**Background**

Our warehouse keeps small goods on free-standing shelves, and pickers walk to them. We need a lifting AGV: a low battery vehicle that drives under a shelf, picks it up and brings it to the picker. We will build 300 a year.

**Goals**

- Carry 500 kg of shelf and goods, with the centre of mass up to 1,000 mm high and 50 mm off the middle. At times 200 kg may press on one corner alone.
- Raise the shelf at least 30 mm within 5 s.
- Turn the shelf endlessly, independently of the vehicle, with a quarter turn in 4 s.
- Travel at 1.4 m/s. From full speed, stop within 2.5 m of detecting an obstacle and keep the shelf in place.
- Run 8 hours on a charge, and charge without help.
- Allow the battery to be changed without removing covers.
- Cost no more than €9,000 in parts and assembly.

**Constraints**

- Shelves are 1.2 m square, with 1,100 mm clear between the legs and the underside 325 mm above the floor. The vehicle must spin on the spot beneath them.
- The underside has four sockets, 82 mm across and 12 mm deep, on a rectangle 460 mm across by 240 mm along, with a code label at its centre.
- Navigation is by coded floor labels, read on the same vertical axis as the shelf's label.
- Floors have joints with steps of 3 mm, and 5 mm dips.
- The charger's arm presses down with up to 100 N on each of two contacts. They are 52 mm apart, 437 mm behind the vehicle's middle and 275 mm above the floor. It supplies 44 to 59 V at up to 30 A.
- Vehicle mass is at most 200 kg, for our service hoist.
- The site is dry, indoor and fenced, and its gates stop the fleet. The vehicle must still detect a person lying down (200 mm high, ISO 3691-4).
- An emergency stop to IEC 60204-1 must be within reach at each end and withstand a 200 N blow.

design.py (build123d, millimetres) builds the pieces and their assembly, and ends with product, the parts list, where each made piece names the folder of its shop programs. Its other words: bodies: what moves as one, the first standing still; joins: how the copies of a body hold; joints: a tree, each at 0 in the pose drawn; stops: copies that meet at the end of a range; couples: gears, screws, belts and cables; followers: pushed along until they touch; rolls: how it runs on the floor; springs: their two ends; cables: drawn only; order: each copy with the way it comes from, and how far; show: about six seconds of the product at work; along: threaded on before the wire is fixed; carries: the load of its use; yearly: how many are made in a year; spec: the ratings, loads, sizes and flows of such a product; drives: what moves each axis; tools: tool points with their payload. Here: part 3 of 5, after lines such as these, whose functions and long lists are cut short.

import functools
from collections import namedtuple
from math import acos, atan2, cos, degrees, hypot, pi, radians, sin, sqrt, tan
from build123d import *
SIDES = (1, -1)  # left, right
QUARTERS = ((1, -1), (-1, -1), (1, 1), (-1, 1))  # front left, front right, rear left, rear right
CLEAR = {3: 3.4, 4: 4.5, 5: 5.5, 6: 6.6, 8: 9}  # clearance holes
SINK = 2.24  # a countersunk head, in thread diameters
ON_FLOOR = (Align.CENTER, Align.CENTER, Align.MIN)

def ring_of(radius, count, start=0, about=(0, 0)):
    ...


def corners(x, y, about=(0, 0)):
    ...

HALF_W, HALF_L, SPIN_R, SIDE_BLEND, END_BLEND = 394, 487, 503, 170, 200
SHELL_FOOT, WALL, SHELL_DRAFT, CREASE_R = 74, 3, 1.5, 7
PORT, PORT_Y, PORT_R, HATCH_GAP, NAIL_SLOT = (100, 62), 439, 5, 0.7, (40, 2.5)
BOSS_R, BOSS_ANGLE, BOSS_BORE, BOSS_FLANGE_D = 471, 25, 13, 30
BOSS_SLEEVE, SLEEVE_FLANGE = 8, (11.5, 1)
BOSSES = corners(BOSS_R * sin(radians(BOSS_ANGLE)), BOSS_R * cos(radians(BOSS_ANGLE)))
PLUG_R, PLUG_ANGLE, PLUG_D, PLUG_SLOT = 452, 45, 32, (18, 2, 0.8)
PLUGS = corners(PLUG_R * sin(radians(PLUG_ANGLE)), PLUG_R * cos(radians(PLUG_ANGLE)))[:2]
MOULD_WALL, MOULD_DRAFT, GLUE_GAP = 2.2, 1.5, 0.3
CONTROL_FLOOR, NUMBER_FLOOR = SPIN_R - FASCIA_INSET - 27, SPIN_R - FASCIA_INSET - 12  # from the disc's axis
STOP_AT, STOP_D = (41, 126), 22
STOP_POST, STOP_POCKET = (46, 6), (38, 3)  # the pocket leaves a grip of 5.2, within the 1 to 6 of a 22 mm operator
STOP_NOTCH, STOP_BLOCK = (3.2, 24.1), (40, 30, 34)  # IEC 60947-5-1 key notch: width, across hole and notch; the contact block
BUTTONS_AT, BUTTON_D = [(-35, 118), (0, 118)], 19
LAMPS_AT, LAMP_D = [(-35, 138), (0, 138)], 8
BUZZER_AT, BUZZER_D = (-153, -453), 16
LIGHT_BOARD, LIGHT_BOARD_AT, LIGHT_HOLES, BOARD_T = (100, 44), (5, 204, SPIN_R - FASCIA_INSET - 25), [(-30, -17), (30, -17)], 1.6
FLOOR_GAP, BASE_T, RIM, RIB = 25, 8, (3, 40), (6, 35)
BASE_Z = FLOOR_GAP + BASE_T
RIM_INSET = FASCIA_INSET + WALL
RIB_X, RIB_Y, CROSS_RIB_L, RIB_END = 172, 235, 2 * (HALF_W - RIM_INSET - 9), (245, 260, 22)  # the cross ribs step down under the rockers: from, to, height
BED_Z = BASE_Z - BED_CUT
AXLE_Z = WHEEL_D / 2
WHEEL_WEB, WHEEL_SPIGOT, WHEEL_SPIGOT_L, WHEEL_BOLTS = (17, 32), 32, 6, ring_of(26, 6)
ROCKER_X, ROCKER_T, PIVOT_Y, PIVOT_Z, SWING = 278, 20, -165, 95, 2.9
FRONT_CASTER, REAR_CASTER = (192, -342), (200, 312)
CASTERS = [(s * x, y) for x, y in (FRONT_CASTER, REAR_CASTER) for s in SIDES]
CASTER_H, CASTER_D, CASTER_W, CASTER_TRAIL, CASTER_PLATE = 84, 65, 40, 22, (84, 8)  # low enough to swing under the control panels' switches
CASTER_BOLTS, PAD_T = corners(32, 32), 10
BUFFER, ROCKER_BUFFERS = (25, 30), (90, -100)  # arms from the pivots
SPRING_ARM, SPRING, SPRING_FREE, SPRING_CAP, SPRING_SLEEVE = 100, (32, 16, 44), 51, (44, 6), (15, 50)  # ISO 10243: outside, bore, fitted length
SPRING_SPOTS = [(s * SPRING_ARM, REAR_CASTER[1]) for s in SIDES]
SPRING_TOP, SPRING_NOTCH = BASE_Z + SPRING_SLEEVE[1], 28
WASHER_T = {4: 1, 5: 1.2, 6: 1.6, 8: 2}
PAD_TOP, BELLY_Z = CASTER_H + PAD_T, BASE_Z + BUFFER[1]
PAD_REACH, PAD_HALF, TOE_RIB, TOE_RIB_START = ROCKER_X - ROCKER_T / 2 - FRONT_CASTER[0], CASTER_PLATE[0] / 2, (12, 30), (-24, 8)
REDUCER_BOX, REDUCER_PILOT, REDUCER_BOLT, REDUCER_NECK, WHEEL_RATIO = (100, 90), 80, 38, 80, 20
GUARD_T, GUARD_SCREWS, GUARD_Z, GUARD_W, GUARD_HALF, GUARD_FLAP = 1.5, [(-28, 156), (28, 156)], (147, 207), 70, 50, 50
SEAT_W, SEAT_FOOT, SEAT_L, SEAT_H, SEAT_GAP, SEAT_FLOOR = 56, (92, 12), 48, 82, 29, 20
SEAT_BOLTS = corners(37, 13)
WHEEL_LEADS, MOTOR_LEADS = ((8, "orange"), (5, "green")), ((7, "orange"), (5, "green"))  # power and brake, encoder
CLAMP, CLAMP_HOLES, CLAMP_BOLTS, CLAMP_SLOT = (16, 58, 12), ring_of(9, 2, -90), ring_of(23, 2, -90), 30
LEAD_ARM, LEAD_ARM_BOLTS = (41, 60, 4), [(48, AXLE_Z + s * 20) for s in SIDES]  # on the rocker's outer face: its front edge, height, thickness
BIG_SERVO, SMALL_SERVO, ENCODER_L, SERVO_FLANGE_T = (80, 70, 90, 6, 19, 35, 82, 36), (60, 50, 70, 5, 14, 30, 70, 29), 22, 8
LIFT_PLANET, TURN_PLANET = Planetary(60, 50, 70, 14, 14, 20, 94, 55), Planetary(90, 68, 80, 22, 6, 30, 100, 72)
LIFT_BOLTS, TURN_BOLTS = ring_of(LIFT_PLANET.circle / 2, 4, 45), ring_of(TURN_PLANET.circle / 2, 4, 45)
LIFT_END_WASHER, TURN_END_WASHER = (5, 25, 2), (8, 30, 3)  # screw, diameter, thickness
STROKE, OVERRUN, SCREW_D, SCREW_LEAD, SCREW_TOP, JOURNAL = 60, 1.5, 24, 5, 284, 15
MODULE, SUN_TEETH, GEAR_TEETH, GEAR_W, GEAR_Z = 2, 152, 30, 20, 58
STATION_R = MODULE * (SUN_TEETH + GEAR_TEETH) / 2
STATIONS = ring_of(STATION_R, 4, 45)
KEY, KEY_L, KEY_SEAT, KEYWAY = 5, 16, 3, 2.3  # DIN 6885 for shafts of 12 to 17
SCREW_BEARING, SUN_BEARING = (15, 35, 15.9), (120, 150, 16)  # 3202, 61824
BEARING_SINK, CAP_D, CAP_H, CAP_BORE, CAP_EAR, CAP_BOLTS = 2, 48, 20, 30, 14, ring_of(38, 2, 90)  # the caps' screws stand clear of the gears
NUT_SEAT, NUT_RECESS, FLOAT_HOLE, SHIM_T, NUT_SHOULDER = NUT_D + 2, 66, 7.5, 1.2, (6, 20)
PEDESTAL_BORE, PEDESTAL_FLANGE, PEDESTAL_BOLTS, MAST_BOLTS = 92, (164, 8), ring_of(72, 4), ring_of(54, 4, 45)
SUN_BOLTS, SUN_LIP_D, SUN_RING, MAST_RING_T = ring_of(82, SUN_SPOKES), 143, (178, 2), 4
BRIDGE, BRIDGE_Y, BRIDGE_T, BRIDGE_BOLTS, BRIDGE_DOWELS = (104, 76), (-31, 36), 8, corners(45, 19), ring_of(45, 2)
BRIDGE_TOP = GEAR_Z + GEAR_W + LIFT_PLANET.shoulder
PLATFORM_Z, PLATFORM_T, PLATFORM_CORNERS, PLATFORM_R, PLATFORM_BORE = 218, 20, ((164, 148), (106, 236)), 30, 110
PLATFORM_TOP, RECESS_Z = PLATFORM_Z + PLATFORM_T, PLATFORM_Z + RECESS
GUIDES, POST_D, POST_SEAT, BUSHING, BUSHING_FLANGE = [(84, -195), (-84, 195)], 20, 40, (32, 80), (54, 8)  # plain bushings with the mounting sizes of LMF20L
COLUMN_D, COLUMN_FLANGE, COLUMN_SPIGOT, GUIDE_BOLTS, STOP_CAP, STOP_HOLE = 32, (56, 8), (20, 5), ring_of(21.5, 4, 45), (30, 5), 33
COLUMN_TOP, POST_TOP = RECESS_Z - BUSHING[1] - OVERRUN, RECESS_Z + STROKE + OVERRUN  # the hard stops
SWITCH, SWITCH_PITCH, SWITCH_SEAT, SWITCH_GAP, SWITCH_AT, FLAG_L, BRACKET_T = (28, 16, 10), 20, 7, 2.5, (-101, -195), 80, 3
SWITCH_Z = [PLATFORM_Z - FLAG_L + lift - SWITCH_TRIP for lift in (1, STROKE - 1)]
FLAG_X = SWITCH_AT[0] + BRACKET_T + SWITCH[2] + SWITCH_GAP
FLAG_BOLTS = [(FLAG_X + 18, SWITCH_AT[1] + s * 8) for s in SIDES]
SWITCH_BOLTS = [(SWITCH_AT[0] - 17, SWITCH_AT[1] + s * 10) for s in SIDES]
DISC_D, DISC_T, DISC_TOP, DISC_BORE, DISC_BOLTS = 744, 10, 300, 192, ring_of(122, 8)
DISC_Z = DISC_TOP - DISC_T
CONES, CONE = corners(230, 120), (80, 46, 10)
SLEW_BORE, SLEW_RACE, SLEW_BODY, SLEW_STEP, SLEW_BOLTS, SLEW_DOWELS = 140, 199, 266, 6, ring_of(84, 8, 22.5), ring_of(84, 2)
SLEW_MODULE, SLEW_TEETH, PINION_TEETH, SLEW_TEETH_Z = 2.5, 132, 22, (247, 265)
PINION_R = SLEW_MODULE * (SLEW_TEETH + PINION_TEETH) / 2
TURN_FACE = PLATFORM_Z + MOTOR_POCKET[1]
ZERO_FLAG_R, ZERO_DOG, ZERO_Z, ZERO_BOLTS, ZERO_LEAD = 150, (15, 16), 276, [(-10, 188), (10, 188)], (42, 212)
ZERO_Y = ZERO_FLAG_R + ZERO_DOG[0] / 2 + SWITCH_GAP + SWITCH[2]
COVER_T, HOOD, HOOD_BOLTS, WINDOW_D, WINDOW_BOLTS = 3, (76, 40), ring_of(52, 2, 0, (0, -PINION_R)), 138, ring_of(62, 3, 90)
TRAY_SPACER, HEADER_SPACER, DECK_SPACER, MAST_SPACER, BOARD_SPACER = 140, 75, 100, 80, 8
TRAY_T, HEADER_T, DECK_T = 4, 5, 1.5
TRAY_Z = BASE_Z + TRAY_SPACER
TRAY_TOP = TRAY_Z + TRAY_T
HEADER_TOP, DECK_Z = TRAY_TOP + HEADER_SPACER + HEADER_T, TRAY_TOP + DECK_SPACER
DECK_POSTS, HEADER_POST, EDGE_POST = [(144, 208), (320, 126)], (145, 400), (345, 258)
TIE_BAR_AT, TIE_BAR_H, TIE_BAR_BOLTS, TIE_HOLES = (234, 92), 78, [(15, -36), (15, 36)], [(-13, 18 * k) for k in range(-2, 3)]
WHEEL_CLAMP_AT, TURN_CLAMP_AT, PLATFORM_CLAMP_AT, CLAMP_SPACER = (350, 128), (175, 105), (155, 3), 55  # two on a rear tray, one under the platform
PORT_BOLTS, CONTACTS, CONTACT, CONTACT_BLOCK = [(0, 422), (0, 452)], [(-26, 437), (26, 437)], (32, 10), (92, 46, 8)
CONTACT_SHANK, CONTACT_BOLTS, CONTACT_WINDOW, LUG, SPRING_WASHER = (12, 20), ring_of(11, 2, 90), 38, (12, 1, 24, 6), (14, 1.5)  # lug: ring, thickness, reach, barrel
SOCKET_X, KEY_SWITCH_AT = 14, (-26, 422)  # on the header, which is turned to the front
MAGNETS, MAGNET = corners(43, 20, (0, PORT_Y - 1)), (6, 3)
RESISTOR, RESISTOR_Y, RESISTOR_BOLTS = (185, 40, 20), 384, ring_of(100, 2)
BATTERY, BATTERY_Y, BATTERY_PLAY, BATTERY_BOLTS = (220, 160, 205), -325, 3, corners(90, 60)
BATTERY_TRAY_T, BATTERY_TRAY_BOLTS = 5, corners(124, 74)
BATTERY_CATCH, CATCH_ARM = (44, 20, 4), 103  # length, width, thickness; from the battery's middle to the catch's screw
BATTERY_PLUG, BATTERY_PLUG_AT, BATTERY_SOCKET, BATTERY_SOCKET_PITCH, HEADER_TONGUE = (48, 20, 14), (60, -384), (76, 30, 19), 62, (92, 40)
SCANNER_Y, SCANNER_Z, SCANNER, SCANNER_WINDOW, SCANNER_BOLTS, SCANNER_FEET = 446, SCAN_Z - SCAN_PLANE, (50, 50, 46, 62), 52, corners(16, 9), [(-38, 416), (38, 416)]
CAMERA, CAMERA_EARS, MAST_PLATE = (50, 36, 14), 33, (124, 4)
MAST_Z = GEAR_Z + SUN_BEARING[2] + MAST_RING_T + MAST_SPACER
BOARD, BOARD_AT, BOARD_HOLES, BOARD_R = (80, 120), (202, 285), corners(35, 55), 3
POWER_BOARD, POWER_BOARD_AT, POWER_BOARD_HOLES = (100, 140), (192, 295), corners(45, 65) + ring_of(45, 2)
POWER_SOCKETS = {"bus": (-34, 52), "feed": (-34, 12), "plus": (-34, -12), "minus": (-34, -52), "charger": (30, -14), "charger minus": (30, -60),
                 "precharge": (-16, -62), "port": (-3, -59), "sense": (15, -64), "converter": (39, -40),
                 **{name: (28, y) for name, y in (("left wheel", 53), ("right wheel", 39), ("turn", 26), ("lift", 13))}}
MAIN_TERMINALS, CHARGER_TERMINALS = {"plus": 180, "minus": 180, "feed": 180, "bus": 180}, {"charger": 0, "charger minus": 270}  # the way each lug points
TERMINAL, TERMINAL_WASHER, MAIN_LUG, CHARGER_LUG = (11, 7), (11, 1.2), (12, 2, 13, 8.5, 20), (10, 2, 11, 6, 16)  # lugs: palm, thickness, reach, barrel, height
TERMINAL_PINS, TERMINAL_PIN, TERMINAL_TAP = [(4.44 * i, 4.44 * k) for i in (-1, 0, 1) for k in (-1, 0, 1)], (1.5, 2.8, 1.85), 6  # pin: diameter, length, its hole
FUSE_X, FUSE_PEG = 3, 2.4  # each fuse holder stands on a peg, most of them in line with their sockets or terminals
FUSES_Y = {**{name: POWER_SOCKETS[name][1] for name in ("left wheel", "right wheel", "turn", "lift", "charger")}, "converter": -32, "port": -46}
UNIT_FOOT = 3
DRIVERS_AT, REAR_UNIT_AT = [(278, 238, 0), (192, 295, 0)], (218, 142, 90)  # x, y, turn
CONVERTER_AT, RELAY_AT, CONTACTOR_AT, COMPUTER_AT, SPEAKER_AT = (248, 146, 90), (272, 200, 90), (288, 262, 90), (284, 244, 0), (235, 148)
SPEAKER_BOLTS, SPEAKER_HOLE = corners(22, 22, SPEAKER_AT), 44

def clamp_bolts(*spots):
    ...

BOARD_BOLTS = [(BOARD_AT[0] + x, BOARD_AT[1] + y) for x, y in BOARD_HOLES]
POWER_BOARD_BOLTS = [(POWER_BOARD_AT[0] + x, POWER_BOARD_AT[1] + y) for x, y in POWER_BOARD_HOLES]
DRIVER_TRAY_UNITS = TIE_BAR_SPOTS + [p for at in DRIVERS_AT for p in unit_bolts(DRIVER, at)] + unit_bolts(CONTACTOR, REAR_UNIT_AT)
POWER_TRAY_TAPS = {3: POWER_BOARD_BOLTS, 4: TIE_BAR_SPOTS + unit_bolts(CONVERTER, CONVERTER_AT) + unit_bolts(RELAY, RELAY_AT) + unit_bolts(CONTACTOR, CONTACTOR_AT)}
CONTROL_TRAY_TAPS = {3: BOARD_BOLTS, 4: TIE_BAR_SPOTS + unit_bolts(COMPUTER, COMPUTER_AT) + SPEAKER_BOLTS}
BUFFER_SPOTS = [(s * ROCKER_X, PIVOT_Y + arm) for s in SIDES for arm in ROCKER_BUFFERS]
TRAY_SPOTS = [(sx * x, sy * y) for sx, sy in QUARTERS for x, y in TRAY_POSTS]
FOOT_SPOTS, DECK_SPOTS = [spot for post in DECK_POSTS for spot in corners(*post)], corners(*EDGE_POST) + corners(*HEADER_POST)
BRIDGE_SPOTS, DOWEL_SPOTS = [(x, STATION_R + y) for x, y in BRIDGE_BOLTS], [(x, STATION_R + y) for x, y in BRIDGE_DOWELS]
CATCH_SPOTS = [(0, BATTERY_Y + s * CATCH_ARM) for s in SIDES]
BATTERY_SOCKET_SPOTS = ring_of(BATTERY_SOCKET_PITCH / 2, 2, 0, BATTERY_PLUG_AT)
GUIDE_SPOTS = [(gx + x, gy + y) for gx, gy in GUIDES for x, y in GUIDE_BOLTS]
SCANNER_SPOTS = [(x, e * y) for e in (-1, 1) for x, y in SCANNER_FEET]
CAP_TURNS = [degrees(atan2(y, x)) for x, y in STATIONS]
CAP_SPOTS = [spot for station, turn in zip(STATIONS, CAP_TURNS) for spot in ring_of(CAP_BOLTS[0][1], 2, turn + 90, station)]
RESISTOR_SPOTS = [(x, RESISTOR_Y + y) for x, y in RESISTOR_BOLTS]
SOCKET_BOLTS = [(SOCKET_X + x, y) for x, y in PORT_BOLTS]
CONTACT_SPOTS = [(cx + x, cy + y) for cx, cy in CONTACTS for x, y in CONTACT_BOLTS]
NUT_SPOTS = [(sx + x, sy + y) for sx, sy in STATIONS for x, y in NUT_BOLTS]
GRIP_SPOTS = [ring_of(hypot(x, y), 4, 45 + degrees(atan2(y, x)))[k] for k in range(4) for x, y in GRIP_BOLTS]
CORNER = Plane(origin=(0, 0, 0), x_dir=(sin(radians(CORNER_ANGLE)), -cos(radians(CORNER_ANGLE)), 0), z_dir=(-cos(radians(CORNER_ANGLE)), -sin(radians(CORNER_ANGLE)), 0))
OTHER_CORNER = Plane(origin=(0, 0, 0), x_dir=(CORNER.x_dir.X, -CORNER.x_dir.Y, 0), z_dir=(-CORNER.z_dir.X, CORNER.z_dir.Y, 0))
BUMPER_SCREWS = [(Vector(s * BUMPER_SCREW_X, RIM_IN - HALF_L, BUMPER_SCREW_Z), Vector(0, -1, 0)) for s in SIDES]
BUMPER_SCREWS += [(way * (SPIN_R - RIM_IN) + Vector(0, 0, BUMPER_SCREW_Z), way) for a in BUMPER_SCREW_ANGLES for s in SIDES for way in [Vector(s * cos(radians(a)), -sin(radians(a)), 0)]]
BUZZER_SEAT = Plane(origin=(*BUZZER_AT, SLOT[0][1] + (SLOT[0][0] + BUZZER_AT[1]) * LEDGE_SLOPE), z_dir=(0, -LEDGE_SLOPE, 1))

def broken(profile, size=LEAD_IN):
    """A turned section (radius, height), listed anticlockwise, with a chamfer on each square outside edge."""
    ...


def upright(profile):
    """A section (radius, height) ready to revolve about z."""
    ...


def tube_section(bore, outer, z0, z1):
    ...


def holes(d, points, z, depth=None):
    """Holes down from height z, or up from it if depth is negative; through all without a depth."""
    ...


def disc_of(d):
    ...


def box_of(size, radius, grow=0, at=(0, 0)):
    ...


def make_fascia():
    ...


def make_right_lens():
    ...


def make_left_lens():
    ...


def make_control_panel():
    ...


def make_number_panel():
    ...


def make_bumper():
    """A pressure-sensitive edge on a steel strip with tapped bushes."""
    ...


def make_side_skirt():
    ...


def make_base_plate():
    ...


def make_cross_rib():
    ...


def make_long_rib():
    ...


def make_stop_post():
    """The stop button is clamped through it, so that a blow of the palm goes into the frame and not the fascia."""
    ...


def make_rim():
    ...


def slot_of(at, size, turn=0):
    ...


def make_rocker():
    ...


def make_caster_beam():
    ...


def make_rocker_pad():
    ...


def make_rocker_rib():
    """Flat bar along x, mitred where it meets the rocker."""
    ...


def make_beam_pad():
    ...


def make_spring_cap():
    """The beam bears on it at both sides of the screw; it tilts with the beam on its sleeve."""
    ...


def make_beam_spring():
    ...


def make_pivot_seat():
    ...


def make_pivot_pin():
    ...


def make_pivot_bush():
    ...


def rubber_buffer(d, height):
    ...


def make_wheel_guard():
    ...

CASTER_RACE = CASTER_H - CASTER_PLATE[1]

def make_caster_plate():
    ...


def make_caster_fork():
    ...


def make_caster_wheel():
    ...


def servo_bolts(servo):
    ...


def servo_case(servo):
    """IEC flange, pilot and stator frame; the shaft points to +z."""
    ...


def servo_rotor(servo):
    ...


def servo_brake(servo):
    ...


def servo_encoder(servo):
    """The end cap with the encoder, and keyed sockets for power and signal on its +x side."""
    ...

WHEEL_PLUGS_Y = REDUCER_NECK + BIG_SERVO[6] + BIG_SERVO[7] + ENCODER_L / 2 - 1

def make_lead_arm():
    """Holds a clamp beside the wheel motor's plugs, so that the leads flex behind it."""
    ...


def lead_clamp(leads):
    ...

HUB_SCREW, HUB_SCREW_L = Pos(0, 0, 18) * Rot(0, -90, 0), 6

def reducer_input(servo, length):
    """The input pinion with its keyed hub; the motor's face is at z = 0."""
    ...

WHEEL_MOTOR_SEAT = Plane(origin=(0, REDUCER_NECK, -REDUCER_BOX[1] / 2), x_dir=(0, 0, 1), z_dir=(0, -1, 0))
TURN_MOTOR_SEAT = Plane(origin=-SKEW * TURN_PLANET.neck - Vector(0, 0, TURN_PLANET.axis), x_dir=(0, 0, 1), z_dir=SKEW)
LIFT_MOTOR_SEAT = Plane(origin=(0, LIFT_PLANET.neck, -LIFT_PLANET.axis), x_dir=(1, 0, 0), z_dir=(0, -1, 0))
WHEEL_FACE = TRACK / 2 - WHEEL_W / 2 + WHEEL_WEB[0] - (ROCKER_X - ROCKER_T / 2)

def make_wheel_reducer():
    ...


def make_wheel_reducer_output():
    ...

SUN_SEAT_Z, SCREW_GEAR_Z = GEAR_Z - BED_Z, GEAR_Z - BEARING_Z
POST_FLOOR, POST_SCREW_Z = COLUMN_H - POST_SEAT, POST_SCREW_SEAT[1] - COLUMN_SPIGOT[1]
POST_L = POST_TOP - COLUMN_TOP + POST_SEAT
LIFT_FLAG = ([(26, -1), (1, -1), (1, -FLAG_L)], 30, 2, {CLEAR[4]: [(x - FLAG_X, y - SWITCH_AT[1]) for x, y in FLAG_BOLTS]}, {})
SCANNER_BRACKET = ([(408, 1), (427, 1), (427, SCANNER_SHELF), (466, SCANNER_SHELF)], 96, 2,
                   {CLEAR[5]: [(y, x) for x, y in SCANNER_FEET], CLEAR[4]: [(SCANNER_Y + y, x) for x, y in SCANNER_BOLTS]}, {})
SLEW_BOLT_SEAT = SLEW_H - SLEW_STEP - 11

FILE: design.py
def make_battery():
    """A steel case with tapped bushes in its floor and a drawer plug on its lid."""
    x, y = BATTERY_PLUG_AT
    with BuildPart() as p:
        extrude(box_of(BATTERY, 6), BATTERY[2])
        chamfer(p.faces().sort_by(Axis.Z)[-1].edges(), 3)
        extrude(Pos(x, y - BATTERY_Y, BATTERY[2]) * box_of(BATTERY_PLUG, 3), BATTERY_PLUG[2])
        chamfer(p.faces().sort_by(Axis.Z)[-1].edges(), 2)
        holes(5, BATTERY_BOLTS, 0, -12)
    return p.part


def make_battery_socket():
    """It hangs from z = 0. Its insert floats 2 all round and finds the plug by its chamfer; the contacts aren't drawn"""
    depth, seat = BATTERY_SOCKET[2], HEADER_TOP - HEADER_T - FLOOR_GAP - BATTERY[2] - BATTERY_PLUG[2]
    with BuildPart() as p:
        extrude(box_of(BATTERY_SOCKET, 4), -depth)
        extrude(Pos(0, 0, -seat) * box_of(BATTERY_PLUG, 3), -depth, mode=Mode.SUBTRACT)
        chamfer(p.faces().sort_by(Axis.Z)[0].inner_wires()[0].edges(), 2)
        holes(4, ring_of(BATTERY_SOCKET_PITCH / 2, 2), 0, 10)
    return p.part


def make_terminal():
    side, height = TERMINAL
    with BuildPart() as p:
        extrude(box_of((side, side), 1), height)
        holes(5, [(0, 0)], height, TERMINAL_TAP)
        with BuildSketch():
            with Locations(*TERMINAL_PINS):
                Circle(TERMINAL_PIN[0] / 2)
        extrude(amount=-TERMINAL_PIN[1])
    return p.part


def angled_lug(palm, t, reach, barrel, height):
    """A tube lug whose sleeved barrel stands up beside the screw, on +x."""
    with BuildPart() as p:
        extrude(disc_of(palm), t)
        extrude(box_of((reach, barrel - 1), 1, 0, (reach / 2, 0)), t)
        extrude(Pos(reach, 0) * disc_of(barrel), height)
        holes(5.3, [(0, 0)], 0)
    return p.part


def circuit_board(size, points):
    with BuildPart() as p:
        extrude(box_of(size, BOARD_R), BOARD_T)
        holes(3.2, points, 0)
    return p.part


def make_light_board():
    return circuit_board(LIGHT_BOARD, LIGHT_HOLES)


def make_power_board():
    with BuildPart() as p:
        add(circuit_board(POWER_BOARD, POWER_BOARD_HOLES))
        holes(FUSE_PEG, [(FUSE_X, y) for y in FUSES_Y.values()], 0)
        holes(TERMINAL_PIN[2], [(POWER_SOCKETS[name][0] + x, POWER_SOCKETS[name][1] + y) for name in {**MAIN_TERMINALS, **CHARGER_TERMINALS} for x, y in TERMINAL_PINS], 0)
    return p.part


def make_motion_board():
    return circuit_board(BOARD, BOARD_HOLES)


SOCKET_H, PLUG_H = 8, 18
DRIVER_PLUGS, RELAY_PLUGS, COMPUTER_PLUGS = 6, 8, 7


def sockets(unit, count):
    """The keyed sockets in a row on a unit's top."""
    return [(0, (k - (count - 1) / 2) * (unit[1] - 6) / count) for k in range(count)]


def tray_unit(unit, count, fins=0):
    """A bought driver, relay or computer."""
    w, length, h, pitch = unit
    socket = min(14, (length - 6) / count - 1)
    with BuildPart() as p:
        extrude(box_of((w, length), 3), h)
        extrude(box_of((min(w, 30), pitch + 12), 4), UNIT_FOOT)
        holes(CLEAR[4], ring_of(pitch / 2, 2, 90), 0)
        with Locations(*[(x, y, h) for x, y in sockets(unit, count)]):
            Box(20, socket, SOCKET_H, align=ON_FLOOR)
            Box(18, socket - 1, SOCKET_H + PLUG_H, align=ON_FLOOR)
        if fins:
            with Locations(*[(s * (w / 2 - 4 - 5 * k), 0, h) for s in SIDES for k in range(fins)]):
                Box(2.5, length, 12, mode=Mode.SUBTRACT)
    return p.part


def make_speaker():
    """It sounds down through the tray, and out by the openings for the wheels."""
    with BuildPart() as p:
        extrude(box_of((54, 54), 5), UNIT_FOOT)
        revolve(upright([(0, 0), (25, 0), (25, 18), (16, 20), (16, 24), (0, 24)]), Axis.Z)
        revolve(upright([(0, 0), (SPEAKER_HOLE / 2, 0), (8, 8), (0, 6)]), Axis.Z, mode=Mode.SUBTRACT)
        holes(CLEAR[4], corners(22, 22), 0)
    return p.part


def make_service_socket():
    with BuildPart() as p:
        extrude(box_of((16, 40), 3), UNIT_FOOT)
        extrude(box_of((44, 20), 2), 16)
        holes(CLEAR[4], [(0, s * (PORT_BOLTS[1][1] - PORT_BOLTS[0][1]) / 2) for s in SIDES], 0)
        extrude(Pos(-10, 0, 16) * box_of((12, 11), 0.5), -13, mode=Mode.SUBTRACT)  # RJ45
        extrude(Pos(11, 0, 16) * box_of((12.5, 5.1), 0.5), -9, mode=Mode.SUBTRACT)  # USB A
    return p.part


def make_camera():
    side, h, lamp = CAMERA
    with BuildPart() as p:
        extrude(box_of((side, side), 5), h)
        extrude(box_of((2 * CAMERA_EARS + 12, 20), 4), UNIT_FOOT)
        revolve(upright([(0, h), (28, h), (28, h + lamp), (18, h + lamp), (14, h + 5), (9, h + 5), (9, h + lamp - 2), (0, h + lamp - 1)]), Axis.Z)
        holes(CLEAR[4], ring_of(CAMERA_EARS, 2), 0)
    return p.part


def make_scanner():
    side, h, head, head_h = SCANNER
    with BuildPart() as p:
        extrude(box_of((side, side), 5), h)
        revolve(upright([(0, h), (head / 2, h), (head / 2, h + 20), (head / 2 - 4, h + 22), (head / 2 - 1, h + head_h - 8), (head / 2, h + head_h - 8), (head / 2 - 2, h + head_h), (0, h + head_h)]), Axis.Z)
        holes(4, SCANNER_BOLTS, 0, -8)
    return p.part


STOP_BACK, BUTTON_BACK, KEY_BACK, LAMP_BACK, BUZZER_BACK = 24, 32, 36, 14, 16
STOP_DEPTH, BUTTON_DEPTH = 52, 50  # behind the panel's face, over the contact block and over the plug on a button's terminals


def panel_part(d, back, head):
    """A part that goes through a panel from the front: its barrel below z = 0, its head above."""
    with BuildPart() as p:
        revolve(upright([(0, -back), (d / 2, -back), (d / 2, 0), *head]), Axis.Z)
    return p.part


def stop_keyway(play=0):
    """Across the barrel's end: it clocks the contact block."""
    return Pos(0, 0, -STOP_BACK) * Box(STOP_D + 2, 4 + play, 3, align=ON_FLOOR, mode=Mode.PRIVATE)


def make_stop_button():
    key = STOP_NOTCH[0] - 0.2
    with BuildPart() as p:
        add(panel_part(STOP_D, STOP_BACK, [(14.5, 0), (14.5, 5), (9, 7), (9, 10), (18, 11), (18, 17), (15, 20), (8, 22), (0, 22.5)]))
        extrude(slot_of((0, STOP_D / 2 - 1), (key + 2, key), 90), -5)
        add(stop_keyway(0.1), mode=Mode.SUBTRACT)
    return p.part


def make_stop_block():
    """Two normally closed contacts with screw terminals, latched onto the operator's barrel."""
    with BuildPart() as p:
        extrude(Pos(0, 0, -STOP_DEPTH) * box_of(STOP_BLOCK, 2), STOP_BLOCK[2])
        holes(STOP_D, [(0, 0)], 0, STOP_BACK)
        add(stop_keyway())
    return p.part


def make_push_button():
    with BuildPart() as p:
        add(panel_part(BUTTON_D, BUTTON_BACK, [(11.5, 0), (11.5, 1.5), (9, 2.5), (7.5, 2.5), (7.5, 4), (0, 4.3)]))
        extrude(disc_of(BUTTON_D - 2), -BUTTON_DEPTH)
    return p.part


def make_key_switch():
    """Off, run and brake release; the key is taken out"""
    with BuildPart() as p:
        add(panel_part(BUTTON_D, KEY_BACK, [(11, 0), (11, 2), (9, 4), (0, 4)]))
        extrude(Pos(0, 0, 4) * box_of((8, 2), 0.5), -12, mode=Mode.SUBTRACT)
    return p.part


def make_signal_lamp():
    return panel_part(LAMP_D, LAMP_BACK, [(5.5, 0), (5.5, 1.5), (3, 3), (0, 3.5)])


def make_buzzer():
    return panel_part(BUZZER_D - 0.1, BUZZER_BACK, [(12, 0), (12, 2), (10, 4), (2, 4), (2, 2), (0, 2)])


# ---------------------------------------------------------------- standard parts
def hexagon(across):
    with BuildSketch() as s:
        RegularPolygon(across / 2, 6, major_radius=False)
    return s.sketch


def panel_nut(d):
    with BuildPart() as p:
        extrude(hexagon(d + 4), 3)
        holes(d, [(0, 0)], 0)
    return p.part


def spacer(d, length, stud):
    with BuildPart() as p:
        extrude(hexagon({3: 5.5, 4: 7, 5: 8, 6: 10}[d]), length)
        extrude(disc_of(d), -stud)
        holes(d, [(0, 0)], length, min(2.5 * d, length - 1))
    return p.part


def plain_washer(d, outer, t):
    with BuildPart() as p:
        revolve(upright(tube_section(d + 0.4, outer, 0, t)), Axis.Z)
    return p.part


def washer(d):
    """ISO 7093, large series."""
    return plain_washer(d, 3 * d, WASHER_T[d])


def plain_pin(d, length):
    with BuildPart() as p:
        revolve(upright(broken(tube_section(0, d, 0, length), min(0.6, length / 15))), Axis.Z)
    return p.part


def screw(d, length, head, socket, top):
    with BuildPart() as p:
        revolve(upright([(0, -length), (d * 0.4, -length), (d / 2, d * 0.1 - length), *head, (0, top)]), Axis.Z)
        extrude(Pos(0, 0, top) * hexagon(socket), -d * 0.35, mode=Mode.SUBTRACT)
    return p.part


@functools.cache
def cap_screw(d, length):
    r, socket = {3: (2.75, 2.5), 4: (3.5, 3), 5: (4.25, 4), 6: (5, 5), 8: (6.5, 6)}[d]
    return screw(d, length, [(d / 2, 0), (r, 0), (r, d * 0.9), (r - d * 0.1, d)], socket, d)


@functools.cache
def button_screw(d, length):
    r, h, socket = {2.9: (2.75, 2.4, 2), 3: (2.85, 1.65, 2), 4: (3.8, 2.2, 2.5), 5: (4.75, 2.75, 3), 6: (5.25, 3.3, 4), 8: (7, 4.4, 5)}[d]
    return screw(d, length, [(d / 2, 0), (r, 0), (r, h * 0.15), (r * 0.85, h * 0.55), (r * 0.5, h)], socket, h)


SHOULDER_THREAD = (5, 9.5)


def shoulder_screw(d, length):
    """ISO 7379; the shoulder stands on z = 0."""
    m, reach = SHOULDER_THREAD
    return screw(m, reach, [(m / 2, 0), (d / 2, 0), (d / 2, length), (5, length), (5, length + 4), (4.5, length + 4.5)], 3, length + 4.5)


@functools.cache
def sunk_screw(d, length):
    return screw(d, length, [(d / 2, (1 - SINK) * d / 2), (SINK * d / 2, 0)], {5: 3, 6: 4, 8: 5}[d], 0)


# ---------------------------------------------------------------- where the copies go
FLIP = Rot(180, 0, 0)
ENDS = [Location(), Rot(0, 0, 180)]  # what stands at the front stands at the rear as well
UP, DOWN = Vector(0, 0, 1), Vector(0, 0, -1)


def at(points, z, frame=Location(), turn=Location()):
    return [frame * Pos(x, y, z) * turn for x, y in points]


def each(frames, place):
    return [f * place for f in frames]


def spread(frames, points, z, turn=Location()):
    return [p for f in frames for p in at(points, z, f, turn)]


def on_tray(quarter, points):
    return [(quarter[0] * x, quarter[1] * y) for x, y in points]


def unit_place(quarter, spot):
    return Pos(quarter[0] * spot[0], quarter[1] * spot[1], TRAY_TOP) * Rot(0, 0, spot[2])


def tray_place(quarter):
    flipped = quarter[0] != quarter[1]
    return Pos(0, 0, TRAY_TOP if flipped else TRAY_Z) * Rot(0, 0, 0 if quarter[1] > 0 else 180) * Rot(0, 180 * flipped, 0)


def round_the_crown(spots, radius):
    return [Rot(0, 0, degrees(atan2(-x, y))) * Pos(0, radius, HEADER_TOP) for x, y in spots]


REDUCERS = [Plane(origin=(s * (ROCKER_X - ROCKER_T / 2), 0, AXLE_Z), x_dir=(0, 0, -s), z_dir=(s, 0, 0)).location for s in SIDES]
WHEELS = each(REDUCERS, Pos(0, 0, WHEEL_FACE - WHEEL_WEB[0]))
WHEEL_MOTORS = each(REDUCERS, WHEEL_MOTOR_SEAT.location)
GUARDS = each(ENDS, Pos(ROCKER_X + ROCKER_T / 2, 0, 0))
SEATS = [Pos(s * ROCKER_X, PIVOT_Y, BASE_Z) * end for s, end in zip(SIDES, ENDS)] + [Pos(0, REAR_CASTER[1], BASE_Z) * Rot(0, 0, 90)]
PINS = each(SEATS, Pos(SEAT_W / 2, 0, PIVOT_Z - BASE_Z) * Rot(0, -90, 0))
LEAD_ARM_X = ROCKER_X + ROCKER_T / 2 + LEAD_ARM[2]
ARM_FACES = [Plane(origin=(s * LEAD_ARM_X, 0, 0), x_dir=(0, s, 0), z_dir=(s, 0, 0)).location for s in SIDES]
WHEEL_CLAMPS = [face * Pos(s * WHEEL_PLUGS_Y, AXLE_Z) for s, face in zip(SIDES, ARM_FACES)] + at(corners(*WHEEL_CLAMP_AT)[2:], TRAY_TOP)  # on the rockers, on the trays
TURN_CLAMPS = [Pos(*PLATFORM_CLAMP_AT, PLATFORM_Z - CLAMP_SPACER) * Rot(0, 180, 0), Pos(*TURN_CLAMP_AT, TRAY_TOP) * Rot(0, 0, 180)]
CAPS = [Pos(x, y, BED_Z) * Rot(0, 0, turn) for (x, y), turn in zip(STATIONS, CAP_TURNS)]
SCREWS = each(CAPS, Pos(0, 0, -BEARING_SINK) * Rot(0, 0, 180 / GEAR_TEETH))
LIFT_DRIVE, TURN_DRIVE = Pos(0, STATION_R, BRIDGE_TOP) * Rot(0, 180, 0), Pos(0, -PINION_R, TURN_FACE) * Rot(0, 0, 180)
LIFT_MOTOR, TURN_MOTOR = LIFT_DRIVE * LIFT_MOTOR_SEAT.location, TURN_DRIVE * TURN_MOTOR_SEAT.location
ZERO_FRAME = Pos(0, ZERO_Y, PLATFORM_TOP) * Rot(0, 0, 90)
SWITCHES = [Plane(origin=(SWITCH_AT[0] + BRACKET_T, SWITCH_AT[1], z), x_dir=(0, 1, 0), z_dir=(1, 0, 0)).location for z in SWITCH_Z]
SWITCHES.append(Plane(origin=(0, ZERO_Y, ZERO_Z), x_dir=(1, 0, 0), z_dir=(0, -1, 0)).location)
CAMERAS = [Pos(0, 0, MAST_Z + MAST_PLATE[1]), Pos(0, 0, MAST_Z) * Rot(0, 0, 90) * FLIP]
SCANNERS = each(ENDS, Pos(0, -SCANNER_Y, SCANNER_Z))
RIGHT_CORNERS, LEFT_CORNERS = each(ENDS, CORNER.location), each(ENDS, OTHER_CORNER.location)
LIGHTS = [corner * Pos(s * LIGHT_BOARD_AT[0], LIGHT_BOARD_AT[1], LIGHT_BOARD_AT[2] - BOARD_T) for pair in zip(RIGHT_CORNERS, LEFT_CORNERS) for s, corner in zip(SIDES, pair)]
NUT_FACE = CONTROL_FLOOR - MOULD_WALL - 3
POWER, CONTROL, REAR_LEFT, REAR_RIGHT = QUARTERS

BOARD_Z = TRAY_TOP + BOARD_SPACER
BOARD_SPOTS = on_tray(POWER, POWER_BOARD_BOLTS) + on_tray(CONTROL, BOARD_BOLTS)
NUT_Z, LUG_Z = RECESS_Z - SHIM_T, HEADER_TOP + CONTACT_BLOCK[2] - CONTACT_SHANK[1]
BATTERY_PLACE = Pos(0, BATTERY_Y, FLOOR_GAP)
TERMINALS = {name: Pos(*on_tray(POWER, [POWER_BOARD_AT])[0], BOARD_Z + BOARD_T) * Pos(*POWER_SOCKETS[name]) for name in {**MAIN_TERMINALS, **CHARGER_TERMINALS}}
LUGS = {name: TERMINALS[name] * Pos(0, 0, TERMINAL[1]) * Rot(0, 0, turn) for name, turn in {**MAIN_TERMINALS, **CHARGER_TERMINALS}.items()}
LIFT_END, TURN_END = (drive * Pos(0, 0, unit.shoulder + unit.width) for drive, unit in ((LIFT_DRIVE, LIFT_PLANET), (TURN_DRIVE, TURN_PLANET)))
ORIGIN = [(0, 0)]

PLACES = {
    "Base plate": at(ORIGIN, FLOOR_GAP),
    "Cross rib": [Pos(0, s * RIB_Y + RIB[0] / 2, BASE_Z) * Plane.XZ.location for s in SIDES],
    "Long rib": [Pos(s * RIB_X - RIB[0] / 2, 0, BASE_Z) * Plane.YZ.location for s in SIDES],
    "Rim": ENDS,
    "Stop post": spread(RIGHT_CORNERS, ORIGIN, CONTROL_FLOOR - MOULD_WALL - STOP_POST[1]),
    "Side skirt": each(ENDS, Pos(HALF_W - RIM_INSET, 0, 0)),
    "Fascia": ENDS,
    "Bumper": ENDS,
    "Bumper screw": [end * Plane(spot, z_dir=-way).location for end in ENDS for spot, way in BUMPER_SCREWS],
    "Right lens": RIGHT_CORNERS,
    "Left lens": LEFT_CORNERS,
    "Light board": LIGHTS,
    "Light screw": spread(LIGHTS, LIGHT_HOLES, 0, FLIP),
    "Control panel": RIGHT_CORNERS,
    "Number panel": LEFT_CORNERS,
    "Stop button": spread(RIGHT_CORNERS, [STOP_AT], CONTROL_FLOOR),
    "Stop nut": spread(RIGHT_CORNERS, [STOP_AT], NUT_FACE - STOP_POST[1] + STOP_POCKET[1]),
    "Stop block": spread(RIGHT_CORNERS, [STOP_AT], CONTROL_FLOOR),
    "Push button": spread(RIGHT_CORNERS, BUTTONS_AT, CONTROL_FLOOR),
    "Button nut": spread(RIGHT_CORNERS, BUTTONS_AT, NUT_FACE),
    "Signal lamp": spread(RIGHT_CORNERS, LAMPS_AT, CONTROL_FLOOR),
    "Buzzer": each(ENDS, BUZZER_SEAT.location),
    "Buffer": at(BUFFER_SPOTS, BASE_Z),
    "Pivot seat": SEATS,
    "Seat screw": spread(SEATS, SEAT_BOLTS, SEAT_FOOT[1]),
    "Pivot pin": PINS,
    "Pin washer": each(PINS, Pos(0, 0, SEAT_W)),
    "Pin screw": each(PINS, Pos(0, 0, SEAT_W + WASHER_T[8])),
    "Pivot bush": [seat * Pos(s * ROCKER_T / 2, 0, PIVOT_Z - BASE_Z) * Rot(0, -s * 90, 0) for seat in SEATS for s in SIDES],
    "Rocker": [Plane.YZ.offset(s * ROCKER_X - ROCKER_T / 2).location for s in SIDES],
    "Rocker pad": [Pos(*CASTERS[0], CASTER_H), Pos(*CASTERS[1], PAD_TOP) * Rot(0, 180, 0)],
    "Rocker rib": [Pos(x + s * TOE_RIB_START[0], y + TOE_RIB_START[1], PAD_TOP + TOE_RIB[1] / 2) * Rot(0, 90 - s * 90, 0) * Rot(0, 0, 45) for s, (x, y) in zip(SIDES, CASTERS)],
    "Caster beam": [Plane.XZ.offset(-REAR_CASTER[1] - ROCKER_T / 2).location],
    "Beam spring": at(SPRING_SPOTS, BASE_Z),
    "Spring sleeve": at(SPRING_SPOTS, BASE_Z),
    "Spring cap": at(SPRING_SPOTS, BASE_Z + SPRING[2]),
    "Spring washer": at(SPRING_SPOTS, SPRING_TOP),
    "Spring screw": at(SPRING_SPOTS, SPRING_TOP + WASHER_T[8]),
    "Beam pad": at(CASTERS[2:], CASTER_H),
    "Caster plate": at(CASTERS, 0),
    "Caster fork": at(CASTERS, 0),
    "Caster wheel": at(CASTERS, CASTER_D / 2, turn=Pos(0, CASTER_TRAIL, 0) * Rot(0, 90, 0)),
    "Caster screw": spread(at(CASTERS, 0), CASTER_BOLTS, CASTER_RACE, FLIP),
    "Wheel reducer": REDUCERS,
    "Wheel reducer output": REDUCERS,
    "Wheel reducer input": WHEEL_MOTORS,
    "Wheel reducer screw": spread(REDUCERS, corners(REDUCER_BOLT, REDUCER_BOLT), ROCKER_T),
    "Wheel motor": WHEEL_MOTORS,
    "Wheel motor rotor": WHEEL_MOTORS,
    "Wheel brake": each(WHEEL_MOTORS, Pos(0, 0, -BIG_SERVO[6])),
    "Wheel encoder": each(WHEEL_MOTORS, Pos(0, 0, -BIG_SERVO[6] - BIG_SERVO[7])),
    "Wheel motor screw": spread(WHEEL_MOTORS, servo_bolts(BIG_SERVO), -SERVO_FLANGE_T, FLIP),
    "Wheel guard": GUARDS,
    "Guard screw": [g * Pos(GUARD_T, y, z) * Rot(0, 90, 0) for g in GUARDS for y, z in GUARD_SCREWS],
    "Lead arm": [Plane.YZ.offset(s * (LEAD_ARM_X - LEAD_ARM[2] / 2) - LEAD_ARM[2] / 2).location for s in SIDES],
    "Lead arm screw": [face * Pos(s * y, z) for s, face in zip(SIDES, ARM_FACES) for y, z in LEAD_ARM_BOLTS],
    "Wheel lead clamp": WHEEL_CLAMPS,
    "Turn lead clamp": TURN_CLAMPS,
    "Clamp spacer": at(clamp_bolts(PLATFORM_CLAMP_AT), PLATFORM_Z, turn=FLIP),
    "Wheel clamp screw": spread(WHEEL_CLAMPS, CLAMP_BOLTS, CLAMP[2]),
    "Turn clamp screw": spread(TURN_CLAMPS, CLAMP_BOLTS, CLAMP[2]),
    "Wheel": WHEELS,
    "Tyre": WHEELS,
    "Wheel screw": spread(WHEELS, WHEEL_BOLTS, WHEEL_WEB[1]),
    "Pedestal": at(ORIGIN, BED_Z),
    "Pedestal screw": at(PEDESTAL_BOLTS, BED_Z + PEDESTAL_FLANGE[1]),
    "Sun bearing inner": at(ORIGIN, GEAR_Z),
    "Sun bearing outer": at(ORIGIN, GEAR_Z),
    "Sun gear": at(ORIGIN, GEAR_Z),
    "Sun ring": at(ORIGIN, GEAR_Z - SUN_RING[1]),
    "Sun screw": at(SUN_BOLTS, GEAR_Z - SUN_RING[1], turn=FLIP),
    "Mast ring": at(ORIGIN, GEAR_Z + SUN_BEARING[2]),
    "Mast spacer": at(MAST_BOLTS, MAST_Z - MAST_SPACER),
    "Camera plate": at(ORIGIN, MAST_Z),
    "Mast screw": at(MAST_BOLTS, MAST_Z + MAST_PLATE[1]),
    "Camera": CAMERAS,
    "Camera screw": spread(CAMERAS, ring_of(CAMERA_EARS, 2), UNIT_FOOT),
    "Lead screw": SCREWS,
    "Screw key": each(SCREWS, Pos(JOURNAL / 2 - KEY_SEAT, 0, SCREW_GEAR_Z + GEAR_W / 2)),
    "Screw gear": each(SCREWS, Pos(0, 0, SCREW_GEAR_Z)),
    "Screw bearing inner": SCREWS,
    "Screw bearing outer": SCREWS,
    "Screw washer": each(SCREWS, FLIP),
    "Screw end screw": each(SCREWS, FLIP * Pos(0, 0, WASHER_T[6])),
    "Bearing cap": CAPS,
    "Cap screw": at(CAP_SPOTS, BED_Z + CAP_H),
    "Lead nut": at(STATIONS, NUT_Z),
    "Nut shim": at(STATIONS, NUT_Z),
    "Nut screw": at(NUT_SPOTS, NUT_Z),
    "Bridge dowel": at(DOWEL_SPOTS, FLOOR_GAP),
    "Lift bridge": at([(0, STATION_R)], BED_Z),
    "Bridge screw": at(BRIDGE_SPOTS, BRIDGE_TOP),
    "Lift reducer": [LIFT_DRIVE],
    "Lift reducer output": [LIFT_DRIVE],
    "Lift reducer input": [LIFT_MOTOR],
    "Lift motor": [LIFT_MOTOR],
    "Lift motor rotor": [LIFT_MOTOR],
    "Lift brake": [LIFT_MOTOR * Pos(0, 0, -SMALL_SERVO[6])],
    "Lift encoder": [LIFT_MOTOR * Pos(0, 0, -SMALL_SERVO[6] - SMALL_SERVO[7])],
    "Lift pinion": [LIFT_DRIVE * Pos(0, 0, LIFT_PLANET.shoulder)],
    "Turn reducer": [TURN_DRIVE],
    "Turn reducer output": [TURN_DRIVE],
    "Turn reducer input": [TURN_MOTOR],
    "Turn motor": [TURN_MOTOR],
    "Turn motor rotor": [TURN_MOTOR],
    "Turn brake": [TURN_MOTOR * Pos(0, 0, -SMALL_SERVO[6])],
    "Turn encoder": [TURN_MOTOR * Pos(0, 0, -SMALL_SERVO[6] - SMALL_SERVO[7])],
    "Turn pinion": [TURN_DRIVE * Pos(0, 0, TURN_PLANET.shoulder)],
    "Reducer screw": at(LIFT_BOLTS, BRIDGE_T, LIFT_DRIVE) + at(TURN_BOLTS, PLATFORM_TOP - TURN_FACE, TURN_DRIVE),
    "Motor screw": spread([LIFT_MOTOR, TURN_MOTOR], servo_bolts(SMALL_SERVO), -SERVO_FLANGE_T, FLIP),
    "Hub screw": [motor * HUB_SCREW * Pos(0, 0, servo[4] / 2 + HUB_SCREW_L) for motor, servo in zip([*WHEEL_MOTORS, LIFT_MOTOR, TURN_MOTOR], [BIG_SERVO] * 2 + [SMALL_SERVO] * 2)],
    "Pinion washer": [LIFT_END],
    "Pinion screw": [LIFT_END * Pos(0, 0, LIFT_END_WASHER[2])],
    "Turn pinion washer": [TURN_END],
    "Turn pinion screw": [TURN_END * Pos(0, 0, TURN_END_WASHER[2])],
    "Guide column": at(GUIDES, BED_Z),
    "Column screw": at(GUIDE_SPOTS, BED_Z + COLUMN_FLANGE[1]),
    "Guide post": at(GUIDES, POST_TOP - POST_L),
    "Post screw": at(GUIDES, BED_Z + POST_SCREW_Z, turn=FLIP),
    "Stop cap": at(GUIDES, POST_TOP),
    "Stop screw": at(GUIDES, POST_TOP + STOP_CAP[1]),
    "Guide bushing": at(GUIDES, RECESS_Z),
    "Bushing screw": at(GUIDE_SPOTS, RECESS_Z - BUSHING_FLANGE[1], turn=FLIP),
    "Platform": at(ORIGIN, PLATFORM_Z),
    "Lift flag": at([(FLAG_X, SWITCH_AT[1])], PLATFORM_Z),
    "Flag screw": at(FLAG_BOLTS, PLATFORM_Z - LIFT_FLAG[2], turn=FLIP),
    "Switch bracket": at([SWITCH_AT], BED_Z),
    "Switch plate": each(SWITCHES[:2], Pos(0, 0, -2 * BRACKET_T)),
    "Zero bracket": [ZERO_FRAME],
    "Bracket screw": at(SWITCH_BOLTS, BED_Z + BRACKET_T) + at(ZERO_BOLTS, PLATFORM_TOP + BRACKET_T),
    "Proximity switch": SWITCHES,
    "Switch screw": spread(SWITCHES, ring_of(SWITCH_PITCH / 2, 2), SWITCH_SEAT),
    "Slewing dowel": at(SLEW_DOWELS, PLATFORM_TOP - 12),
    "Slewing inner ring": at(ORIGIN, PLATFORM_TOP),
    "Slewing outer ring": at(ORIGIN, PLATFORM_TOP),
    "Slewing screw": at(SLEW_BOLTS, PLATFORM_TOP + SLEW_BOLT_SEAT),
    "Zero dog": at([(0, ZERO_FLAG_R)], SLEW_TEETH_Z[1]),
    "Zero screw": at([(0, ZERO_FLAG_R)], SLEW_TEETH_Z[1] + ZERO_DOG[1]),
    "Pinion hood": at([(0, -PINION_R)], PLATFORM_TOP),
    "Camera window": at(ORIGIN, PLATFORM_TOP),
    "Cover washer": at(HOOD_BOLTS + WINDOW_BOLTS, PLATFORM_TOP + COVER_T),
    "Cover screw": at(HOOD_BOLTS + WINDOW_BOLTS, PLATFORM_TOP + COVER_T + WASHER_T[4]),
    "Collar": at(ORIGIN, DISC_Z),
    "Disc": at(ORIGIN, DISC_Z),
    "Disc screw": at(DISC_BOLTS, DISC_TOP),
    "Locating cone": at(CONES, DISC_TOP),
    "Cone screw": at(CONES, DISC_TOP + CONE[2]),
    "Grip pad": [Pos(0, 0, DISC_TOP) * Rot(0, 0, 45 + 90 * k) for k in range(4)],
    "Grip screw": at(GRIP_SPOTS, DISC_TOP + (SINK - 1) * 5 / 2),  # drawn down to the disc, below the rubber's face
    "Scanner bracket": each(ENDS, Pos(0, 0, BASE_Z) * Rot(0, 0, -90)),
    "Scanner": SCANNERS,
    "Scanner screw": spread(SCANNERS, SCANNER_BOLTS, -SCANNER_BRACKET[2], FLIP),
    "Scanner foot screw": at(SCANNER_SPOTS, BASE_Z + SCANNER_BRACKET[2]),
    "Battery tray": [BATTERY_PLACE * Pos(0, 0, -BATTERY_TRAY_T)],
    "Battery": [BATTERY_PLACE],
    "Battery screw": at(BATTERY_BOLTS + BATTERY_TRAY_BOLTS, -BATTERY_TRAY_T, BATTERY_PLACE, FLIP),
    "Catch sleeve": at(CATCH_SPOTS, FLOOR_GAP - BATTERY_TRAY_T),
    "Battery catch": [BATTERY_PLACE * Pos(0, s * CATCH_ARM, -BATTERY_TRAY_T - BATTERY_CATCH[2]) * Rot(0, 0, -90 * s) for s in SIDES],
    "Catch screw": at(CATCH_SPOTS, FLOOR_GAP - BATTERY_TRAY_T - BATTERY_CATCH[2], turn=FLIP),
    "Battery socket": at([BATTERY_PLUG_AT], HEADER_TOP - HEADER_T),
    "Battery socket screw": at(BATTERY_SOCKET_SPOTS, HEADER_TOP),
    "Brake resistor": at([(0, RESISTOR_Y)], BASE_Z),
    "Resistor screw": at(RESISTOR_SPOTS, BASE_Z + UNIT_FOOT),
    "Tray spacer": at(TRAY_SPOTS, BASE_Z),
    "Power tray": [tray_place(POWER)],
    "Control tray": [tray_place(CONTROL)],
    "Driver tray": [tray_place(REAR_LEFT), tray_place(REAR_RIGHT)],
    "Wheel driver": [unit_place(q, DRIVERS_AT[0]) for q in (REAR_LEFT, REAR_RIGHT)],
    "Axis driver": [unit_place(q, DRIVERS_AT[1]) for q in (REAR_LEFT, REAR_RIGHT)],
    "Contactor": [unit_place(POWER, CONTACTOR_AT), unit_place(REAR_LEFT, REAR_UNIT_AT)],
    "Radio": [unit_place(REAR_RIGHT, REAR_UNIT_AT)],
    "Converter": [unit_place(POWER, CONVERTER_AT)],
    "Safety relay": [unit_place(POWER, RELAY_AT)],
    "Computer": [unit_place(CONTROL, COMPUTER_AT)],
    "Speaker": [unit_place(CONTROL, (*SPEAKER_AT, 0))],
    "Tie bar": [unit_place(q, (*TIE_BAR_AT, 90 * q[1])) for q in QUARTERS],
    "Unit screw": at([p for q, taps in zip(QUARTERS, (POWER_TRAY_TAPS[4], CONTROL_TRAY_TAPS[4], DRIVER_TRAY_UNITS, DRIVER_TRAY_UNITS)) for p in on_tray(q, taps)], TRAY_TOP + UNIT_FOOT),
    "Board spacer": at(BOARD_SPOTS, TRAY_TOP),
    "Power board": at(on_tray(POWER, [POWER_BOARD_AT]), BOARD_Z),
    "Motion board": at(on_tray(CONTROL, [BOARD_AT]), BOARD_Z),
    "Board screw": at(BOARD_SPOTS, BOARD_Z + BOARD_T),
    "Terminal": list(TERMINALS.values()),
    "Main lug": [LUGS[name] for name in MAIN_TERMINALS],
    "Charger lug": [LUGS[name] for name in CHARGER_TERMINALS],
    "Terminal washer": each(LUGS.values(), Pos(0, 0, MAIN_LUG[1])),
    "Terminal screw": each(LUGS.values(), Pos(0, 0, MAIN_LUG[1] + TERMINAL_WASHER[1])),
    "Header spacer": at(corners(*HEADER_POST), TRAY_TOP),
    "Header": at(ORIGIN, HEADER_TOP - HEADER_T, ENDS[1]),
    "Port header": at(ORIGIN, HEADER_TOP - HEADER_T),
    "Header stud": at(corners(*HEADER_POST), HEADER_TOP),
    "Service socket": at([(-SOCKET_X, -CONTACTS[0][1])], HEADER_TOP),
    "Socket screw": at(SOCKET_BOLTS, HEADER_TOP + UNIT_FOOT, ENDS[1]),
    "Key switch": at([KEY_SWITCH_AT], HEADER_TOP, ENDS[1]),
    "Key switch nut": at([KEY_SWITCH_AT], HEADER_TOP - HEADER_T - 3, ENDS[1]),
    "Contact block": at(ORIGIN, HEADER_TOP),
    "Block screw": at(PORT_BOLTS, HEADER_TOP + CONTACT_BLOCK[2]),
    "Charging contact": at(CONTACTS, HEADER_TOP + CONTACT_BLOCK[2]),
    "Contact fixing": at(CONTACT_SPOTS, HEADER_TOP, turn=FLIP),
    "Contact lug": at(CONTACTS, LUG_Z),
    "Contact washer": at(CONTACTS, LUG_Z - LUG[1], turn=FLIP),
    "Contact screw": at(CONTACTS, LUG_Z - LUG[1] - SPRING_WASHER[1], turn=FLIP),
    "Deck spacer": at(corners(*EDGE_POST), TRAY_TOP),
    "Foot spacer": at(FOOT_SPOTS, TRAY_TOP),
    "Deck foot": at(FOOT_SPOTS, TRAY_TOP + HEADER_SPACER),
    "Deck": each(ENDS, Pos(0, 0, DECK_Z)),
    "Deck seal": each(ENDS, Pos(0, 0, DECK_Z + DECK_T)),
    "Deck screw": at(DECK_SPOTS, DECK_Z + DECK_T),
    "Shell": [Location()],
    "Shell boss": round_the_crown(BOSSES, BOSS_R),
    "Shell plug": round_the_crown(PLUGS, PLUG_R),
    "Boss sleeve": at(BOSSES, HEADER_TOP),
    "Shell screw": at(BOSSES, HEADER_TOP + WALL + SLEEVE_FLANGE[1]),
    "Hatch": round_the_crown([(0, -PORT_Y)], PORT_Y),
    "Hatch magnet": at(MAGNETS, HEADER_TOP, ENDS[1]),
}


def placed(name, piece):
    return [place * piece for place in PLACES[name]]


if __name__ == "__main__":
    assembly = Compound(children=[
        *placed("Base plate", make_base_plate()),  # Base plate
        *placed("Cross rib", make_cross_rib()),  # Cross rib
        *placed("Long rib", make_long_rib()),  # Long rib
        *placed("Rim", make_rim()),  # Rim
        *placed("Stop post", make_stop_post()),  # Stop post
        *placed("Side skirt", make_side_skirt()),  # Side skirt
        *placed("Fascia", make_fascia()),  # Fascia
        *placed("Bumper", make_bumper()),  # Bumper
        *placed("Bumper screw", button_screw(5, 10)),  # Bumper screw
        *placed("Right lens", make_right_lens()),  # Right lens
        *placed("Left lens", make_left_lens()),  # Left lens
        *placed("Light board", make_light_board()),  # Light board
        *placed("Light screw", button_screw(2.9, 9.5)),  # Light screw
        *placed("Control panel", make_control_panel()),  # Control panel
        *placed("Number panel", make_number_panel()),  # Number panel
        *placed("Stop button", make_stop_button()),  # Stop button
        *placed("Stop nut", panel_nut(STOP_D)),  # Stop nut
        *placed("Stop block", make_stop_block()),  # Stop block
        *placed("Push button", make_push_button()),  # Push button
        *placed("Button nut", panel_nut(BUTTON_D)),  # Button nut
        *placed("Signal lamp", make_signal_lamp()),  # Signal lamp
        *placed("Buzzer", make_buzzer()),  # Buzzer
        *placed("Buffer", rubber_buffer(*BUFFER)),  # Buffer
        *placed("Pivot seat", make_pivot_seat()),  # Pivot seat
        *placed("Seat screw", cap_screw(8, 20)),  # Seat screw
        *placed("Pivot pin", make_pivot_pin()),  # Pivot pin
        *placed("Pin washer", washer(8)),  # Pin washer
        *placed("Pin screw", cap_screw(8, 16)),  # Pin screw
        *placed("Pivot bush", make_pivot_bush()),  # Pivot bush
        *placed("Rocker", make_rocker()),  # Rocker
        *placed("Rocker pad", make_rocker_pad()),  # Rocker pad
        *placed("Rocker rib", make_rocker_rib()),  # Rocker rib
        *placed("Caster beam", make_caster_beam()),  # Caster beam
        *placed("Beam pad", make_beam_pad()),  # Beam pad
        *placed("Beam spring", make_beam_spring()),  # Beam spring
        *placed("Spring sleeve", plain_washer(8, *SPRING_SLEEVE)),  # Spring sleeve
        *placed("Spring cap", make_spring_cap()),  # Spring cap
        *placed("Spring washer", washer(8)),  # Spring washer
        *placed("Spring screw", cap_screw(8, 65)),  # Spring screw
        *placed("Caster plate", make_caster_plate()),  # Caster plate
        *placed("Caster fork", make_caster_fork()),  # Caster fork
        *placed("Caster wheel", make_caster_wheel()),  # Caster wheel
        *placed("Caster screw", button_screw(8, 16)),  # Caster screw
        *placed("Wheel reducer", make_wheel_reducer()),  # Wheel reducer
        *placed("Wheel reducer output", make_wheel_reducer_output()),  # Wheel reducer output
        *placed("Wheel reducer input", reducer_input(BIG_SERVO, REDUCER_NECK - 16)),  # Wheel reducer input
        *placed("Wheel reducer screw", cap_screw(8, 35)),  # Wheel reducer screw
        *placed("Wheel motor", servo_case(BIG_SERVO)),  # Wheel motor
        *placed("Wheel motor rotor", servo_rotor(BIG_SERVO)),  # Wheel motor rotor
        *placed("Wheel brake", servo_brake(BIG_SERVO)),  # Wheel brake
        *placed("Wheel encoder", servo_encoder(BIG_SERVO)),  # Wheel encoder
        *placed("Wheel motor screw", cap_screw(6, 16)),  # Wheel motor screw
        *placed("Wheel guard", make_wheel_guard()),  # Wheel guard
        *placed("Guard screw", button_screw(5, 12)),  # Guard screw
        *placed("Lead arm", make_lead_arm()),  # Lead arm
        *placed("Lead arm screw", button_screw(5, 12)),  # Lead arm screw
        *placed("Wheel lead clamp", lead_clamp(WHEEL_LEADS)),  # Wheel lead clamp
        *placed("Turn lead clamp", lead_clamp(MOTOR_LEADS)),  # Turn lead clamp
